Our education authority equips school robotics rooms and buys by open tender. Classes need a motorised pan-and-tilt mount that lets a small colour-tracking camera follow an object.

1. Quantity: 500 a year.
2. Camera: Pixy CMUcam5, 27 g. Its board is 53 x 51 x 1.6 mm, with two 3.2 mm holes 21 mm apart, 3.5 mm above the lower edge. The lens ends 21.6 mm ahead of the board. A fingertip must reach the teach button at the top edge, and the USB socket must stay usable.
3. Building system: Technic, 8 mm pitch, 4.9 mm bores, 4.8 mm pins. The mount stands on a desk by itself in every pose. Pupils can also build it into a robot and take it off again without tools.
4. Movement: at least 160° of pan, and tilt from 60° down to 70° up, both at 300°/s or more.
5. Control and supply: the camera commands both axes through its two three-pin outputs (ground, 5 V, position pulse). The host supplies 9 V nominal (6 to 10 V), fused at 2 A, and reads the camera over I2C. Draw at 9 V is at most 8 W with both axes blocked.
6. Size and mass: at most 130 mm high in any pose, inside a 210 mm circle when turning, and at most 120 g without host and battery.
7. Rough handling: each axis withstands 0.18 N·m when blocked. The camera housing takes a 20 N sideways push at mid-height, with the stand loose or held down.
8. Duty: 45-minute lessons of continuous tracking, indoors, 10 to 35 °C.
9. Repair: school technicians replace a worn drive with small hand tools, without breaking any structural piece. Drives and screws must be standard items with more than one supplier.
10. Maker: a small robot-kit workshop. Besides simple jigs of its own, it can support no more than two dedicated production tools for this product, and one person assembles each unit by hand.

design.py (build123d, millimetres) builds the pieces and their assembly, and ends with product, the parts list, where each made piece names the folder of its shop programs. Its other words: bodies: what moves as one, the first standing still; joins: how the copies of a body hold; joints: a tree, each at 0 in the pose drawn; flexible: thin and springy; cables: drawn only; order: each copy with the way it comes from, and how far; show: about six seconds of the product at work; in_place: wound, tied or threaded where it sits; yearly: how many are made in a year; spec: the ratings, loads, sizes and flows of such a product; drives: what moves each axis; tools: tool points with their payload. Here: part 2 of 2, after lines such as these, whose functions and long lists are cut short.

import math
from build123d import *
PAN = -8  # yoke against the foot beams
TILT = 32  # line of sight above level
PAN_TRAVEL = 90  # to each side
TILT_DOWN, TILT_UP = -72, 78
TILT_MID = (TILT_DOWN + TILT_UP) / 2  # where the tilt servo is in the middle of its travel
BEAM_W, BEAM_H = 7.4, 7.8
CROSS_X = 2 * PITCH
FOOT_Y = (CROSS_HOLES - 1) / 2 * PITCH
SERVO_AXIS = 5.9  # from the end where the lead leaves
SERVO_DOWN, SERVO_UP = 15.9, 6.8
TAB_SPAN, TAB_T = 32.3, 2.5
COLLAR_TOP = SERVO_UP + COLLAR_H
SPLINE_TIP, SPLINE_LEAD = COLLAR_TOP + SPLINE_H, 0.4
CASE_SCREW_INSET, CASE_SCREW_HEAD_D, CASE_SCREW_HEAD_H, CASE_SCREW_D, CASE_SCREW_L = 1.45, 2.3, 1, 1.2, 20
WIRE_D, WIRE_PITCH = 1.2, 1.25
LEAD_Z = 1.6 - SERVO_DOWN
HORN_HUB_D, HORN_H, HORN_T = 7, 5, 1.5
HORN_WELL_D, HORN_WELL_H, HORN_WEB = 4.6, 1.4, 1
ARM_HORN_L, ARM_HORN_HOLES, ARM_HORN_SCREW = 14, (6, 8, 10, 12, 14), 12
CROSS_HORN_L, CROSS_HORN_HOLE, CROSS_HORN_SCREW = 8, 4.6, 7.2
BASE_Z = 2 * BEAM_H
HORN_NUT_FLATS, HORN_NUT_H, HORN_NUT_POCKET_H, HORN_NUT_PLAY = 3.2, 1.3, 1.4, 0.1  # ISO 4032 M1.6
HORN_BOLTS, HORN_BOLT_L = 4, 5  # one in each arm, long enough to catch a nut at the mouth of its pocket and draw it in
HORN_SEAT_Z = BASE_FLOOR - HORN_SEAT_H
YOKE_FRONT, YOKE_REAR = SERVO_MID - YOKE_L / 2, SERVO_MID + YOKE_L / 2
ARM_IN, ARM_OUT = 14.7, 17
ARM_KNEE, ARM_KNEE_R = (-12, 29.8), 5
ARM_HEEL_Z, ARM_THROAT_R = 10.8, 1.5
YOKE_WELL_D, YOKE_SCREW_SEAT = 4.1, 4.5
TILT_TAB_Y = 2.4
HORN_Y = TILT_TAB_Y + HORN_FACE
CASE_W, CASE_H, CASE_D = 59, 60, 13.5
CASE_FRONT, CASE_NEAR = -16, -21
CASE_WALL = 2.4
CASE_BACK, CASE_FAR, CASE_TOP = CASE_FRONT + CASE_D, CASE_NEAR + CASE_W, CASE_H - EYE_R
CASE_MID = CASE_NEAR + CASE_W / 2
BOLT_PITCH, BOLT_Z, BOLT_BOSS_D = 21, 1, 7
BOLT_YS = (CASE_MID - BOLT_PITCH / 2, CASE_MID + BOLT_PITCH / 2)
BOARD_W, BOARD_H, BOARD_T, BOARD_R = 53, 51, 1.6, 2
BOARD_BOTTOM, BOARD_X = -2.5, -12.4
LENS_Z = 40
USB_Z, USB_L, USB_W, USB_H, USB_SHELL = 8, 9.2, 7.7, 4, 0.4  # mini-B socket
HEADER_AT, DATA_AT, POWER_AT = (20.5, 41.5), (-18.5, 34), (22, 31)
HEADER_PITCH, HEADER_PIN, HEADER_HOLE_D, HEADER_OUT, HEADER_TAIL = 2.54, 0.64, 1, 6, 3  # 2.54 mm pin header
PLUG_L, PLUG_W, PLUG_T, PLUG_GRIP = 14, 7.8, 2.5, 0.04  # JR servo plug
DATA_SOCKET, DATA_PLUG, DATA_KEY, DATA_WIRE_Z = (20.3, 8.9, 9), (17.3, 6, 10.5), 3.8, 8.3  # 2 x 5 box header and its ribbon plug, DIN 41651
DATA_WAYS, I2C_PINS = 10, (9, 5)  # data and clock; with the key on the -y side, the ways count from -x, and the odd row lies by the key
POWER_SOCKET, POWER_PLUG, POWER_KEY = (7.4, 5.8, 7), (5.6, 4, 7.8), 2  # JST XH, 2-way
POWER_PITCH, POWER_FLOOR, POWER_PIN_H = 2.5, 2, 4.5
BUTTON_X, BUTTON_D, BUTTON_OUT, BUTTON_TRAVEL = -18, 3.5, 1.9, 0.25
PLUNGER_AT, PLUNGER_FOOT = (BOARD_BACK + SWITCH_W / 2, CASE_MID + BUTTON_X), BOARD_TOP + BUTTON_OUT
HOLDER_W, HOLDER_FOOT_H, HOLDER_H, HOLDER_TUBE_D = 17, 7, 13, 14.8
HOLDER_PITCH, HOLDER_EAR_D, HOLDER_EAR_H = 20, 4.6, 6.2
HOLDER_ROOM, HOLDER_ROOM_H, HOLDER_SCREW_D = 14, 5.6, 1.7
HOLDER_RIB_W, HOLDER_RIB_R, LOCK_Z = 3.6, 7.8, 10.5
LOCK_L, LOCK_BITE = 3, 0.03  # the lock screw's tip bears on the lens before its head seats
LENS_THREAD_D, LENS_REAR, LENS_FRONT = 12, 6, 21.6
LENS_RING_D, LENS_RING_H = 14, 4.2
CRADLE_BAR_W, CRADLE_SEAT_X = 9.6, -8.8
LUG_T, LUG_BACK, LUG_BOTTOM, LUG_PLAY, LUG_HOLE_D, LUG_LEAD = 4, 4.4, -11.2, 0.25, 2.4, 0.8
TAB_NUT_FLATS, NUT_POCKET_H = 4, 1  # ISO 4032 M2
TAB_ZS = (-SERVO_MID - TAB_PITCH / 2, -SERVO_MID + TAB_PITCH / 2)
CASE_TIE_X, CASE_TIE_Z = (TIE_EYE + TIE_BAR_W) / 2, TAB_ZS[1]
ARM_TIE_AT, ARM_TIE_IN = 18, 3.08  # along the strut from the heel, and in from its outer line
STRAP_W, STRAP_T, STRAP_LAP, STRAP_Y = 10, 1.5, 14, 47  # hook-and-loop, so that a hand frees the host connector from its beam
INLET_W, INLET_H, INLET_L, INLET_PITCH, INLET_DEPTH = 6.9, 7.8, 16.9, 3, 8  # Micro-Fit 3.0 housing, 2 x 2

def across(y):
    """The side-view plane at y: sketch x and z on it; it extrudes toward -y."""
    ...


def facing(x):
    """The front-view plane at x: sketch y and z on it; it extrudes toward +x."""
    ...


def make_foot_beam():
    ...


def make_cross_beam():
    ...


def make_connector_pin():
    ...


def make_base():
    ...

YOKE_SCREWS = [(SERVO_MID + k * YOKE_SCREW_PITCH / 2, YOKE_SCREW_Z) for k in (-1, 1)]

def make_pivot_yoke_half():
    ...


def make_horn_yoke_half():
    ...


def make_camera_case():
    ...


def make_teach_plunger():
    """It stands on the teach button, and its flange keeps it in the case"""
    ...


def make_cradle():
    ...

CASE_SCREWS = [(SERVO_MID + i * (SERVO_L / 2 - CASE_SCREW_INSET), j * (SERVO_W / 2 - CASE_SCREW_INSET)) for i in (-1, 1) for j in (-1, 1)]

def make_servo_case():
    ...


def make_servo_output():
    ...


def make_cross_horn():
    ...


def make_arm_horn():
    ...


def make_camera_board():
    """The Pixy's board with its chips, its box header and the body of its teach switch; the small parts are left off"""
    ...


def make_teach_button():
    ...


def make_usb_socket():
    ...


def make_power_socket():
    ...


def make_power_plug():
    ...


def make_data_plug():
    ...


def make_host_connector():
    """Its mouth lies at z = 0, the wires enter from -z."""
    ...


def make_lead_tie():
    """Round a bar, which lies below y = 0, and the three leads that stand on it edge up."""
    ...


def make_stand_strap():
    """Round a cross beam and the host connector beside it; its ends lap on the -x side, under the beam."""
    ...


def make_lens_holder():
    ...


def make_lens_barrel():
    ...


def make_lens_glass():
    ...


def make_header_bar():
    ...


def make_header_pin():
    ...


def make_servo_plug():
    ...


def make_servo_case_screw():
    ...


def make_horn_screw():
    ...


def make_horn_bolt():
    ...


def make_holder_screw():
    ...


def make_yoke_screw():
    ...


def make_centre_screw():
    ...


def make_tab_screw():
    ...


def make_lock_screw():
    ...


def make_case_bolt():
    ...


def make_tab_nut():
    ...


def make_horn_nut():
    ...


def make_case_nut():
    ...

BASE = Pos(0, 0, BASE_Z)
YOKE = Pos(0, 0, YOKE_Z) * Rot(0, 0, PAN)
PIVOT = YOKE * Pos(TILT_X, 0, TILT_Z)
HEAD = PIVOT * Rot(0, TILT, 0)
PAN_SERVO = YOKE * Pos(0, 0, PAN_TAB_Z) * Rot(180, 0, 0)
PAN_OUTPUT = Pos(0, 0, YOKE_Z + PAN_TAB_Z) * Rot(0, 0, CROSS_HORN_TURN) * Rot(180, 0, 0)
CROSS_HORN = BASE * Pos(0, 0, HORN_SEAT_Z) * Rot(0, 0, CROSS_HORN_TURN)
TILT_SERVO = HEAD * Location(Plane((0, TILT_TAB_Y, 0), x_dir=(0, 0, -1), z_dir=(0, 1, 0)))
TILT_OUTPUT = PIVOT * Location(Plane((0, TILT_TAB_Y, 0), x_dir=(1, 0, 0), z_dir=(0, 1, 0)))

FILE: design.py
ARM_HORN = PIVOT * Location(across(HORN_Y))
BOARD = HEAD * Location(Plane((BOARD_X, CASE_MID, 0), x_dir=(0, 1, 0), z_dir=(1, 0, 0)))
HOLDER = BOARD * Pos(0, LENS_Z, 0) * Rot(0, 180, 0)
HEADER = BOARD * Pos(*HEADER_AT, BOARD_T)
PLUGS = [HEADER * Pos(0, k * HEADER_PITCH / 2, HEADER_PITCH) for k in (-1, 1)]
DATA = BOARD * Pos(*DATA_AT, BOARD_T + HEADER_PITCH) * Rot(0, 0, -90)
POWER = BOARD * Pos(*POWER_AT, BOARD_T + POWER_FLOOR)
BUTTON = HEAD * Pos(*PLUNGER_AT, PLUNGER_FOOT)
STRUT_SLOPE = math.degrees(math.atan2(ARM_KNEE[1] - ARM_HEEL_Z, YOKE_REAR - ARM_KNEE[0]))
ARM_TIE = YOKE * Pos(YOKE_REAR, ARM_OUT, ARM_HEEL_Z) * Rot(0, STRUT_SLOPE - 90, 0) * Pos(-ARM_TIE_IN, 0, ARM_TIE_AT)
CASE_TIE = HEAD * Pos(CASE_TIE_X, CASE_FAR - CASE_WALL, CASE_TIE_Z) * Rot(180, 0, 0)
INLET = Pos(CROSS_X + (BEAM_W + INLET_W) / 2, FOOT_Y + BEAM_W / 2, BEAM_H + INLET_H / 2) * Rot(-90, 0, 180)
STAND_STRAP = Pos(CROSS_X + INLET_W / 2, STRAP_Y, 1.5 * BEAM_H) * Location(Plane((0, 0, 0), x_dir=(0, 0, 1), z_dir=(0, 1, 0)))
HORN_BOLTS_AT = [CROSS_HORN * place for place in PolarLocations(CROSS_HORN_SCREW, HORN_BOLTS)]
IN_WELL = Pos(0, 0, HORN_WELL_H) * Rot(180, 0, 0)


def spot(place, x=0, y=0, z=0):
    return [round(v, 3) for v in (place * Pos(x, y, z)).position]


def way(place, x, y, z):
    return [round(v, 5) for v in (place * Pos(x, y, z)).position - place.position]


def flat_lead(colours, stations, ends):
    """Wires side by side, the first on the side that each station names. A station: body, place, point, direction, side. ends: for each wire its last stations, without a side."""
    wires = []
    for n, (colour, end) in enumerate(zip(colours, ends)):
        through = []
        for body, place, point, direction, side in stations:
            along = Vector(direction).normalized()
            beside = (Vector(side) - along * along.dot(Vector(side))).normalized()
            through.append([body, spot(place, *(Vector(point) + beside * ((len(colours) - 1) / 2 - n) * WIRE_PITCH)), way(place, *along)])
        through += [[body, spot(place, *point), way(place, *Vector(direction).normalized())] for body, place, point, direction in end]
        wires.append({"d": WIRE_D, "finish": f"{colour} plastic", "through": through})
    return wires


def over_tilt(layer, wires):
    """Stations of one layer of the bundle: through the tie on the far arm, in a loop by the tilt axis, and through the tie on the case"""
    edge = wires * WIRE_PITCH / 2
    middle = [
        ("yoke", ARM_TIE, (0, edge, -3), (0, 0, 1), (0, -1, 0)),
        ("yoke", ARM_TIE, (0, edge, 2), (0, 0, 1), (0, -1, 0)),
        ("yoke", PIVOT, (6.5, 20.7, -6.5), (-1, 0.15, 0.1), (0, -1, -0.1)),
        ("head", HEAD, (-1.5, 31, 2), (0.1, 0.65, 0.75), (-0.6, -0.6, 0.5)),
        ("head", CASE_TIE, (0, edge, 2), (0, 0, -1), (0, 1, 0)),
        ("head", CASE_TIE, (0, edge, -2), (0, 0, -1), (0, 1, 0)),
    ]
    return [(body, place, Vector(point) + Vector(along).cross(Vector(side)).normalized() * layer * WIRE_PITCH, along, side) for body, place, point, along, side in middle]


def servo_lead(stations, plug):
    """Brown ground, red supply and orange pulse, fanning out into their plug."""
    return flat_lead(("#5a2c1a", "#d8281c", "#f08a1c"), stations, [[("head", plug, (k * HEADER_PITCH, 0, z), (0, 0, -1)) for z in (PLUG_L + 0.5, HEADER_OUT)] for k in (-1, 0, 1)])


# The tilt lead loops out under the case. The loop turns with the head, ahead of the board's edge, and the lead slides between arm and pan servo to follow it.
# Behind the yoke both leads hang outside the circle that the base's corners sweep. They come back on the far side
TILT_LEAD = [
    ("head", TILT_SERVO, (SERVO_AXIS - 1.4, 0, LEAD_Z), (1, 0, 0), (0, -1, 0)),
    ("head", TILT_SERVO, (SERVO_AXIS + 1, 0, LEAD_Z), (1, 0, 0), (0, -1, 0)),
    ("head", HEAD, (2.4, -11.8, -12.2), (0.8, 0, -0.6), (1, 0, 1)),
    ("yoke", YOKE, (-10, -10.5, 13.8), (1, 0, -0.2), (0, 0, 1)),
    ("yoke", YOKE, (3, -10, 12.6), (1, 0, 0), (0, 0, 1)),
    ("yoke", YOKE, (12, -8.5, 12), (1, 0.35, -0.2), (0, 1, 0.5)),
    ("yoke", YOKE, (19.5, -2.5, 5.5), (0.55, 0.45, -0.7), (-0.4, 1, 0)),
    ("yoke", YOKE, (26, 1.5, -3.5), (0.55, 0.1, -0.8), (0, 1, 0)),
    ("yoke", YOKE, (33, -1.5, -10), (1, -0.5, -0.2), (0.5, 1, 0)),
    ("yoke", YOKE, (40.5, -3, -6), (0.55, 0.25, 0.8), (-0.3, 1, 0)),
    ("yoke", YOKE, (41, 5, -1.5), (-0.25, 1, 0), (-1, 0, 0.6)),
    ("yoke", YOKE, (35.5, 14, -5.5), (-0.65, 0.6, -0.4), (-0.7, -0.7, 0)),
    ("yoke", YOKE, (25.5, 19, -6), (-0.85, 0.3, 0.4), (-0.35, -1, 0)),
    ("yoke", YOKE, (14.8, 20.5, 5), (-0.6, -0.1, 0.8), (0, -1, 0)),
    *over_tilt(1, 3),
    ("head", HEAD, (13, 29.8, 34), (0, -0.25, 1), (0, -1, 0)),
]
PAN_LEAD = [
    ("yoke", PAN_SERVO, (SERVO_AXIS - 1.4, 0, LEAD_Z), (1, 0, 0), (0, -1, 0)),
    ("yoke", PAN_SERVO, (SERVO_AXIS + 0.2, 0, LEAD_Z), (1, 0, 0), (0, -1, 0)),
    ("yoke", YOKE, (11, 0, 15.3), (1, 0, -1), (0, 1, 0)),
    ("yoke", YOKE, (17, 1, 12.4), (1, 0.2, -0.15), (0, 1, 0)),
    ("yoke", YOKE, (27, 4, 10.3), (1, 0.3, -0.35), (-0.3, 1, 0)),
    ("yoke", YOKE, (34.5, 7, 1.5), (0.25, 0.3, -1), (-0.7, 1, 0)),
    ("yoke", YOKE, (32.5, 13, -8.5), (-0.55, 0.55, -0.6), (-0.8, -0.3, 0.5)),
    ("yoke", YOKE, (24, 18.5, -9.5), (-0.8, 0.4, 0.45), (-0.4, -0.9, 0)),
    ("yoke", YOKE, (13.5, 20.5, 4), (-0.55, -0.1, 0.8), (0, -1, 0)),
    *over_tilt(0, 3),
    ("head", HEAD, (5.3, 30.5, 28.5), (0, -0.7, 0.7), (0.7, -0.5, -0.5)),  # what is left of its 250 lies in a loop on the back of the camera
    ("head", HEAD, (4.5, 17, 32.5), (-0.05, -1, 0.1), (1, 0, 0)),
    ("head", HEAD, (4, 0, 41), (0, -0.2, 1), (1, 0, 0)),
    ("head", HEAD, (5.5, 11, 52), (0.3, 1, 0.1), (1, 0, 0)),
    ("head", HEAD, (15, 25, 50), (0.1, 0.6, -0.8), (0.3, -0.8, -0.5)),
]
# The host lead leaves its connector on the stand in a free turn that gives the pan axis its slack, and joins the bundle at the far arm
HOST_LEAD = [
    ("stand", INLET, (0, 0, -INLET_L - 8), (0, 0, -1), (0, -1, 0)),
    ("stand", Pos(), (31, 27, 11.7), (1, 0, 0), (0, 0, -1)),
    ("stand", Pos(), (39, 36, 14), (0, 1, 0.4), (0, 0, -1)),
    ("stand", Pos(), (28, 47, 24), (-1, 0.1, 0.6), (0, 0.5, -1)),
    ("yoke", YOKE, (6.5, 35, 5), (-0.3, -0.85, 0.45), (-0.7, 0, -0.7)),
    ("yoke", YOKE, (4, 24.5, 11.5), (-0.35, -0.75, 0.55), (-0.5, -0.3, -0.8)),
    *over_tilt(-1, 4),
]
INLET_PINS = [(i * INLET_PITCH / 2, j * INLET_PITCH / 2) for i, j in ((1, -1), (-1, -1), (1, 1), (-1, 1))]


def host_lead():
    """Data (grey) and clock (blue), across both rows of forks to pins 9 and 5 of the data plug; supply and ground, to the power plug."""
    ways = [(pin - (DATA_WAYS + 1) / 2) * HEADER_PITCH / 2 for pin in I2C_PINS]
    data = [[("head", HEAD, (1.8, 26 + k, 29 + k), (-0.25, -0.7, 0.7)), *[("head", DATA, (x, y, DATA_WIRE_Z), (0, -1, 0)) for y in (18, DATA_PLUG[1] / 2, -HEADER_PITCH)]]
            for k, x in zip((-0.25, 1.75), ways)]
    power = [[("head", POWER, (k * POWER_PITCH / 2, 0, z), (0, 0, -1)) for z in (POWER_PLUG[2] - 1, POWER_PIN_H)] for k in (-1, 1)]
    wires = flat_lead(("#5c5c5c", "#28386e", "#8c1410", "#161616"), HOST_LEAD, data + power)
    for wire, (x, y) in zip(wires, INLET_PINS):
        wire["through"][:0] = [["stand", spot(INLET, x, y, -z), way(INLET, 0, 0, -1)] for z in (INLET_DEPTH, INLET_L)]
    return wires


if __name__ == "__main__":
    foot_beam, cross_beam, pin, header_pin = make_foot_beam(), make_cross_beam(), make_connector_pin(), make_header_pin()
    servo_case, servo_output, servo_screw, plug = make_servo_case(), make_servo_output(), make_servo_case_screw(), make_servo_plug()
    horn_bolt, horn_nut, holder_screw, yoke_screw, centre_screw = make_horn_bolt(), make_horn_nut(), make_holder_screw(), make_yoke_screw(), make_centre_screw()
    tab_screw, tab_nut, case_bolt, case_nut, lead_tie = make_tab_screw(), make_tab_nut(), make_case_bolt(), make_case_nut(), make_lead_tie()
    assembly = Compound(children=[
        *[Pos(0, y, 0) * foot_beam for y in (-FOOT_Y, FOOT_Y)],  # Foot beam
        *[Pos(x, 0, BEAM_H) * Rot(0, 0, 90) * cross_beam for x in (-CROSS_X, CROSS_X)],  # Cross beam
        *[Pos(x, y, BEAM_H) * pin for x in (-CROSS_X, CROSS_X) for y in (-FOOT_Y, FOOT_Y)],  # Connector pin
        *[Pos(x, y, BASE_Z) * pin for x in (-CROSS_X, CROSS_X) for y in (-CROSS_X, CROSS_X)],  # Connector pin
        BASE * make_base(),  # Base-1
        CROSS_HORN * make_cross_horn(),  # Cross horn-1
        *[place * Pos(0, 0, HORN_T) * horn_bolt for place in HORN_BOLTS_AT],  # Horn bolt
        *[place * Pos(0, 0, HORN_NUT_POCKET_H - HORN_NUT_H - HORN_SEAT_Z) * horn_nut for place in HORN_BOLTS_AT],  # Horn nut
        CROSS_HORN * IN_WELL * centre_screw,  # Centre screw-1
        PAN_OUTPUT * servo_output,  # Servo output-1
        PAN_SERVO * servo_case,  # Servo case-1
        YOKE * make_pivot_yoke_half(),  # Pivot yoke half-1
        YOKE * make_horn_yoke_half(),  # Horn yoke half-1
        *[YOKE * Location(across(-YOKE_SCREW_SEAT)) * Pos(x, z) * yoke_screw for x, z in YOKE_SCREWS],  # Yoke screw
        ARM_HORN * make_arm_horn(),  # Arm horn-1
        ARM_HORN * Pos(ARM_HORN_SCREW, 0) * Rot(180, 0, 0) * make_horn_screw(),  # Horn screw-1
        ARM_HORN * IN_WELL * centre_screw,  # Centre screw-2
        TILT_OUTPUT * servo_output,  # Servo output-2
        TILT_SERVO * servo_case,  # Servo case-2
        *[servo * Pos(x, y, CASE_SCREW_HEAD_H - SERVO_DOWN) * Rot(180, 0, 0) * servo_screw for servo in (PAN_SERVO, TILT_SERVO) for x, y in CASE_SCREWS],  # Servo case screw
        HEAD * make_cradle(),  # Cradle-1
        *[HEAD * Pos(0, TILT_TAB_Y + TAB_T, z) * Rot(-90, 0, 0) * tab_screw for z in TAB_ZS],  # Tab screw
        *[HEAD * Location(across(TILT_TAB_Y - LUG_T + NUT_POCKET_H)) * Pos(0, z) * Rot(0, 0, 90) * tab_nut for z in TAB_ZS],  # Tab nut
        HEAD * make_camera_case(),  # Camera case-1
        *[HEAD * Location(facing(CRADLE_SEAT_X)) * Pos(y, BOLT_Z) * case_bolt for y in BOLT_YS],  # Case bolt
        *[HEAD * Pos(CASE_FRONT, y, BOLT_Z) * Rot(0, -90, 0) * case_nut for y in BOLT_YS],  # Case nut
        BOARD * make_camera_board(),  # Camera board-1
        HEADER * make_header_bar(),  # Header bar-1
        *[HEADER * Pos(i * HEADER_PITCH, j * HEADER_PITCH / 2) * header_pin for j in (-1, 1) for i in (-1, 0, 1)],  # Header pin
        *[place * plug for place in PLUGS],  # Servo plug
        HOLDER * make_lens_holder(),  # Lens holder-1
        *[BOARD * Pos(k * HOLDER_PITCH / 2, LENS_Z, BOARD_T) * holder_screw for k in (-1, 1)],  # Holder screw
        HOLDER * make_lens_barrel(),  # Lens barrel-1
        HOLDER * make_lens_glass(),  # Lens glass-1
        HOLDER * Pos(0, LENS_THREAD_D / 2 + LOCK_L - LOCK_BITE, LOCK_Z) * Rot(-90, 0, 0) * make_lock_screw(),  # Lock screw-1
        BOARD * Pos(BOARD_W / 2, USB_Z, BOARD_T) * make_usb_socket(),  # USB socket-1
        POWER * Pos(0, 0, -POWER_FLOOR) * make_power_socket(),  # Power socket-1
        BUTTON * make_teach_button(),  # Teach button-1
        BUTTON * make_teach_plunger(),  # Teach plunger-1
        POWER * make_power_plug(),  # Power plug-1
        DATA * make_data_plug(),  # Data plug-1
        INLET * make_host_connector(),  # Host connector-1
        *[place * lead_tie for place in (ARM_TIE, CASE_TIE)],  # Lead tie
        STAND_STRAP * make_stand_strap(),  # Stand strap-1
    ])


def copies(name, *numbers):
    return [f"{name}-{n}" for n in numbers]


SERVO = "hobby servo SG90 micro 9 g, plastic gears, 180 deg, 0.18 N m, 4.8 to 6 V 0.65 A"
STALL, STEADY = 0.18, 0.06
PIXY = "Pixy CMUcam5 colour-tracking camera module with M12 lens, 75 deg, 6 to 10 V 0.14 A, two servo ports, 27 g"
TIE = "cable tie 2.5 x 100, nylon, 80 N"
HEADER_PINS = copies("Header pin", *range(1, 7))
CAMERA = ["Camera board-1", "Header bar-1", *HEADER_PINS, "USB socket-1", "Power socket-1", "Lens holder-1", *copies("Holder screw", 1, 2), "Lens barrel-1", "Lens glass-1"]
UP, DOWN = [0, 0, 1], [0, 0, -1]
FAR, NEAR = way(YOKE, 0, 1, 0), way(YOKE, 0, -1, 0)
BEHIND, AHEAD = way(HEAD, 1, 0, 0), way(HEAD, -1, 0, 0)
FIT_AT = {"pan": PAN, "tilt": TILT - TILT_MID}  # degrees from the middle of its travel at which each servo is held while its spline goes in

product = {
    "name": "Pixy pan-tilt camera mount for Technic beams",
    "yearly": 500,
    "pieces": {
        "Foot beam": {"bought": "LEGO Technic beam, 13 holes, 41239", "material": "ABS", "finish": "#161616 plastic", "grams": 3.3},
        "Cross beam": {"bought": "LEGO Technic beam, 15 holes, 32278", "material": "ABS", "finish": "#c8140e plastic", "grams": 4},
        "Connector pin": {"bought": "LEGO Technic pin with friction ridges, 2780", "material": "PA6", "finish": "#161616 plastic", "grams": 0.16},
        "Base": {"folder": "base", "material": "ABS", "finish": "#1c1c1a plastic"},
        "Pivot yoke half": {"folder": "pivot_yoke_half", "material": "PA6", "finish": "#202020 plastic"},
        "Horn yoke half": {"folder": "horn_yoke_half", "material": "PA6", "finish": "#202020 plastic"},
        "Camera case": {"folder": "camera_case", "material": "ABS", "finish": "#2a2826 plastic"},
        "Cradle": {"folder": "cradle", "material": "ABS", "finish": "#1c1c1a plastic"},
        "Teach plunger": {"folder": "teach_plunger", "material": "ABS", "finish": "#1c1c1a plastic"},
        "Servo case": {"bought": SERVO, "material": "PC", "finish": "#12369e plastic", "grams": 8},
        "Servo output": {"bought": SERVO, "material": "acetal (POM)", "finish": "white plastic", "grams": 0.3,
                         "threads": [{"male": False, "d": 2, "pitch": 0.4, "from": [0, 0, SPLINE_TIP], "to": [0, 0, COLLAR_TOP - 1.4]}]},
        "Servo case screw": {"bought": SERVO, "material": "cold-heading steel C10C", "finish": "nickel", "grams": 0.2},
        "Cross horn": {"bought": "servo horn, cross, 21 teeth 4.8 mm, trimmed to 20 mm, four holes opened to 1.9", "material": "PA6", "finish": "white plastic", "grams": 0.4},
        "Arm horn": {"bought": "servo horn, single arm, 21 teeth 4.8 mm, one hole opened to 1.9", "material": "PA6", "finish": "white plastic", "grams": 0.3},
        "Camera board": {"bought": PIXY, "material": "FR4", "finish": "black plastic", "grams": 19},
        "USB socket": {"bought": PIXY, "material": "brass", "finish": "nickel", "grams": 0.7},
        "Power socket": {"bought": PIXY, "material": "PA6", "finish": "white plastic", "grams": 0.2},
        "Teach button": {"bought": PIXY, "material": "acetal (POM)", "finish": "white plastic", "grams": 0.05},
        "Holder screw": {"bought": PIXY, "material": "cold-heading steel C10C", "finish": "zinc steel", "grams": 0.15},
        "Lens holder": {"bought": PIXY, "material": "ABS", "finish": "#26272a plastic", "grams": 1.4,
                        "threads": [{"male": False, "d": LENS_THREAD_D, "pitch": 0.5, "from": [0, 0, HOLDER_H], "to": [0, 0, HOLDER_ROOM_H]},
                                    {"male": False, "d": 1.6, "pitch": 0.35, "from": [0, HOLDER_RIB_R, LOCK_Z], "to": [0, LENS_THREAD_D / 2, LOCK_Z]}]},
        "Lens barrel": {"bought": PIXY, "material": "aluminium", "finish": "#161616 plastic", "grams": 4,
                        "threads": [{"male": True, "d": LENS_THREAD_D, "pitch": 0.5, "from": [0, 0, LENS_REAR], "to": [0, 0, LENS_FRONT - LENS_RING_H]}]},
        "Lens glass": {"bought": PIXY, "material": "glass", "finish": "#4a2014 plastic", "grams": 1},
        "Header bar": {"bought": PIXY, "material": "PBT-GF30", "finish": "black plastic", "grams": 0.12},
        "Header pin": {"bought": PIXY, "material": "brass, gold flash", "finish": "gold", "grams": 0.04},
        "Servo plug": {"bought": "JR servo plug 3-way 2.54 mm, 3 A, on the servo's lead", "material": "PA6", "finish": "black plastic", "grams": 0.4},
        "Power plug": {"bought": "JST XH plug, 2-way, 3 A, on the host lead", "material": "PA6", "finish": "white plastic", "grams": 0.2},
        "Data plug": {"bought": "ribbon plug 2 x 5, 2.54 mm, keyed, on the host lead", "material": "PBT-GF30", "finish": "black plastic", "grams": 1.2},
        "Host connector": {"bought": "Micro-Fit 3.0 plug housing 2 x 2 with pins, 5 A, on the host lead", "material": "PA6", "finish": "black plastic", "grams": 0.9},
        "Lead tie": {"bought": TIE, "material": "PA6", "finish": "black plastic", "grams": 0.15, "flexible": True},
        "Stand strap": {"bought": "hook-and-loop tape, back to back, 10 wide, nylon, cut to 63", "material": "PA6", "finish": "black plastic", "grams": 0.3, "flexible": True},
        "Horn screw": {"bought": "TAPPING 1.7x5"},
        "Horn bolt": {"bought": "ISO7045 M1.6x5"},
        "Horn nut": {"bought": "ISO4032 M1.6"},
        "Yoke screw": {"bought": "TAPPING 2x10"},
        "Centre screw": {"bought": "ISO7045 M2x5"},
        "Tab screw": {"bought": "ISO7045 M2x8"},
        "Tab nut": {"bought": "ISO4032 M2"},
        "Case bolt": {"bought": "ISO4017 M3x10"},
        "Case nut": {"bought": "ISO4032 M3"},
        "Lock screw": {"bought": "ISO7045 M1.6x3", "finish": "blackened steel"},
    },
    "bodies": {
        "stand": ["Base-1", "Cross horn-1", "Servo output-1"],
        "yoke": ["Pivot yoke half-1", "Horn yoke half-1", "Servo case-1", *copies("Servo case screw", 1, 2, 3, 4), *copies("Yoke screw", 1, 2),
                 "Arm horn-1", "Horn screw-1", "Centre screw-2", "Servo output-2", "Lead tie-1"],
        "head": ["Camera case-1", "Cradle-1", "Servo case-2", *copies("Servo case screw", 5, 6, 7, 8), *copies("Tab screw", 1, 2), *copies("Tab nut", 1, 2),
                 *copies("Case bolt", 1, 2), *copies("Case nut", 1, 2), *CAMERA, "Lock screw-1", *copies("Servo plug", 1, 2), "Power plug-1", "Data plug-1", "Lead tie-2"],
        "button": ["Teach button-1", "Teach plunger-1"],
    },
    "joins": [
        *[[f"Connector pin-{n + 1}", f"Foot beam-{n % 2 + 1}", "snap"] for n in range(4)],
        *[[f"Connector pin-{n + 1}", f"Cross beam-{n % 4 // 2 + 1}", "snap"] for n in range(8)],
        *[[f"Connector pin-{n + 1}", "Base-1", "snap"] for n in range(4, 8)],
        *[[f"Servo plug-{n // 3 + 1}", name, "press"] for n, name in enumerate(HEADER_PINS)],  # sprung contacts, pulled off by hand
        ["Power plug-1", "Power socket-1", "press"], ["Data plug-1", "Camera board-1", "press"],  # likewise
        ["Lead tie-1", "Horn yoke half-1", "tie"], ["Lead tie-2", "Camera case-1", "tie"], ["Stand strap-1", "Cross beam-2", "tie"], ["Stand strap-1", "Host connector-1", "tie"],
        *[[half, "Servo case-1", "clamp"] for half in ("Pivot yoke half-1", "Horn yoke half-1")],
    ],
    "joints": [
        {"name": "pan", "type": "hinge", "on": "stand", "moves": "yoke", "at": spot(PAN_OUTPUT, z=COLLAR_TOP), "axis": UP, "range": [-PAN_TRAVEL - PAN, PAN_TRAVEL - PAN]},
        {"name": "tilt", "type": "hinge", "on": "yoke", "moves": "head", "at": spot(PIVOT), "axis": FAR, "range": [TILT_DOWN - TILT, TILT_UP - TILT]},
        {"name": "teach", "type": "slide", "on": "head", "moves": "button", "at": spot(BUTTON), "axis": way(HEAD, 0, 0, -1), "range": [0, BUTTON_TRAVEL]},  # the switch's own spring lifts it again
    ],
    "drives": [
        {"joint": "pan", "by": ["Servo case-1", "Servo output-1"], "rated": STEADY, "peak": STALL, "speed": 600, "brake": False},
        {"joint": "tilt", "by": ["Servo case-2", "Servo output-2"], "rated": STEADY, "peak": STALL, "speed": 600, "brake": False},
    ],
    "tools": [{"on": "Lens barrel-1", "at": spot(HOLDER, z=LENS_FRONT), "payload_kg": 0.04}],
    # VIN, 6 to 10 V at 1.5 A: from the host's battery, fused there at 2 A, through the host connector and two wires of the host lead (26 AWG, 2.2 A) to the Pixy's power inlet.
    # 5 V, 1.3 A with both servos stalled: from the Pixy's own converter, at its servo ports. The Pixy makes its logic rails itself.
    # Host: I2C clock and data, pins 5 and 9 of the data header, by the other two wires. Its other pins stay open, so no supply reaches the host that way.
    # Pan servo: servo port 0 (ground, 5 V, pulse), by the pan lead. Tilt servo: port 1, by the tilt lead. Wires 28 AWG, 0.65 A stalled.
    # Each servo holds its own driver and potentiometer. The image sensor and the teach button are the Pixy's. There is no brake, fan or stop button: the host cuts VIN.
    "cables": servo_lead(PAN_LEAD, PLUGS[1]) + servo_lead(TILT_LEAD, PLUGS[0]) + host_lead(),
    "order": [
        {"put": copies("Foot beam", 1, 2)},
        {"put": copies("Connector pin", 1, 2, 3, 4), "from": UP, "travel": 12},
        {"put": copies("Cross beam", 1, 2), "from": UP, "travel": 12},
        {"put": copies("Connector pin", 5, 6, 7, 8), "from": UP, "travel": 12},
        {"group": "mount", "steps": [
            {"put": ["Base-1"]},
            {"put": copies("Horn nut", 1, 2, 3, 4), "from": DOWN, "travel": 8},
            {"put": ["Cross horn-1"], "from": UP, "travel": 12},  # of its four ways round, the one in which the pan servo's teeth meet it within 2 deg
            {"put": copies("Horn bolt", 1, 2, 3, 4), "from": UP, "travel": 12},
            {"group": "gimbal", "steps": [  # the horn half lies with its pocket up, and each part is fastened or seated before the next comes
                {"put": ["Horn yoke half-1"]},
                {"put": ["Arm horn-1"], "from": FAR, "travel": 10},
                {"put": ["Horn screw-1"], "from": FAR, "travel": 12},
                # The tilt servo is held at FIT_AT["tilt"] and takes the nearest tooth: 9 deg off at most, of the 15 that it has to spare at each end.
                {"put": ["Servo case-2", "Servo output-2", *copies("Servo case screw", 5, 6, 7, 8)], "from": NEAR, "travel": 20},
                {"put": ["Centre screw-2"], "from": FAR, "travel": 12},
                {"put": ["Servo case-1", "Servo output-1", *copies("Servo case screw", 1, 2, 3, 4)], "from": NEAR, "travel": 30},
                {"put": ["Pivot yoke half-1"], "from": NEAR, "travel": 20},
                {"put": copies("Yoke screw", 1, 2), "from": NEAR, "travel": 30},
                {"group": "camera", "steps": [  # the case lies face down
                    {"put": ["Camera case-1"]},
                    {"put": ["Teach plunger-1"], "path": [way(HEAD, 0, 0, -5), way(HEAD, 15, 0, 0)]},
                    {"put": [*CAMERA, "Teach button-1"], "from": BEHIND, "travel": 40},
                    {"put": ["Cradle-1"], "from": BEHIND, "travel": 25},
                    {"put": copies("Case bolt", 1, 2), "from": BEHIND, "travel": 25},
                    {"put": copies("Case nut", 1, 2), "from": AHEAD, "travel": 10},  # 0.15 N m; every nut gets a drop of thread lock that is safe on ABS
                    {"put": ["Lock screw-1"], "from": way(HEAD, 0, 0, 1), "travel": 15},  # tightened once the lens is focused
                ]},
                {"put": ["@camera"], "path": [way(HEAD, 0, -3, 0), way(HEAD, -45, 0, 0)]},  # the lugs pass over the servo, then the eye goes onto the pin as they seat on its tabs
                {"put": copies("Tab screw", 1, 2), "from": FAR, "travel": 45},  # tightened with the eye on its pin, so that their play takes up what is out of line
                {"put": ["Tab nut-1"], "path": [way(HEAD, 0, -4, 0), way(HEAD, 0, 0, -30)]},
                {"put": ["Tab nut-2"], "path": [way(HEAD, 0, -3, 0), way(HEAD, 0, 0, 5), way(HEAD, 15, 0, 30)]},
                {"put": ["Servo plug-1"], "from": BEHIND, "travel": 12},
                {"put": ["Servo plug-2"], "from": BEHIND, "travel": 12},
            ]},
            {"put": ["@gimbal"], "from": UP, "travel": 15},  # the pan servo is held at FIT_AT["pan"]
            {"put": ["Centre screw-1"], "from": DOWN, "travel": 12},
        ]},
        {"put": ["@mount"], "from": UP, "travel": 15},
        {"put": ["Power plug-1", "Data plug-1"], "from": BEHIND, "travel": 12},
        {"put": ["Host connector-1"], "from": UP, "travel": 12},
        {"put": ["Stand strap-1", *copies("Lead tie", 1, 2)], "in_place": "tied"},
    ],
    "show": [
        {"move": {"teach": BUTTON_TRAVEL}, "seconds": 0.2},
        {"move": {"teach": 0}, "seconds": 0.2},
        {"move": {"pan": -70, "tilt": -36}, "seconds": 1},
        {"move": {"pan": 80, "tilt": -30}, "seconds": 1.6},
        {"move": {"pan": 45, "tilt": -70}, "seconds": 0.8},
        {"move": {"pan": 10, "tilt": -40}, "seconds": 0.8},
        {"move": {"pan": -30, "tilt": 25}, "seconds": 1},
        {"move": {"pan": 0, "tilt": 0}, "seconds": 0.8},
    ],
    "spec": {"grams": 100, "volts": 9, "watts": 8,  # the mass is an estimate from its parts; the power is the most allowed with both servos stalled, who draw about 8.5 W by calculation until their current is limited
             "loads": [{"joint": "pan", "newton_metres": STALL}, {"joint": "tilt", "newton_metres": STALL},
                       {"on": "Camera case-1", "newtons": 20, "way": NEAR, "at": spot(HEAD, CASE_FRONT + CASE_D / 2, CASE_FAR, CASE_H / 2)}]},  # stall, and a hand's push from the side: the loose stand slides away from it; held down, the pan servo's shaft bears about 8 N of it
}
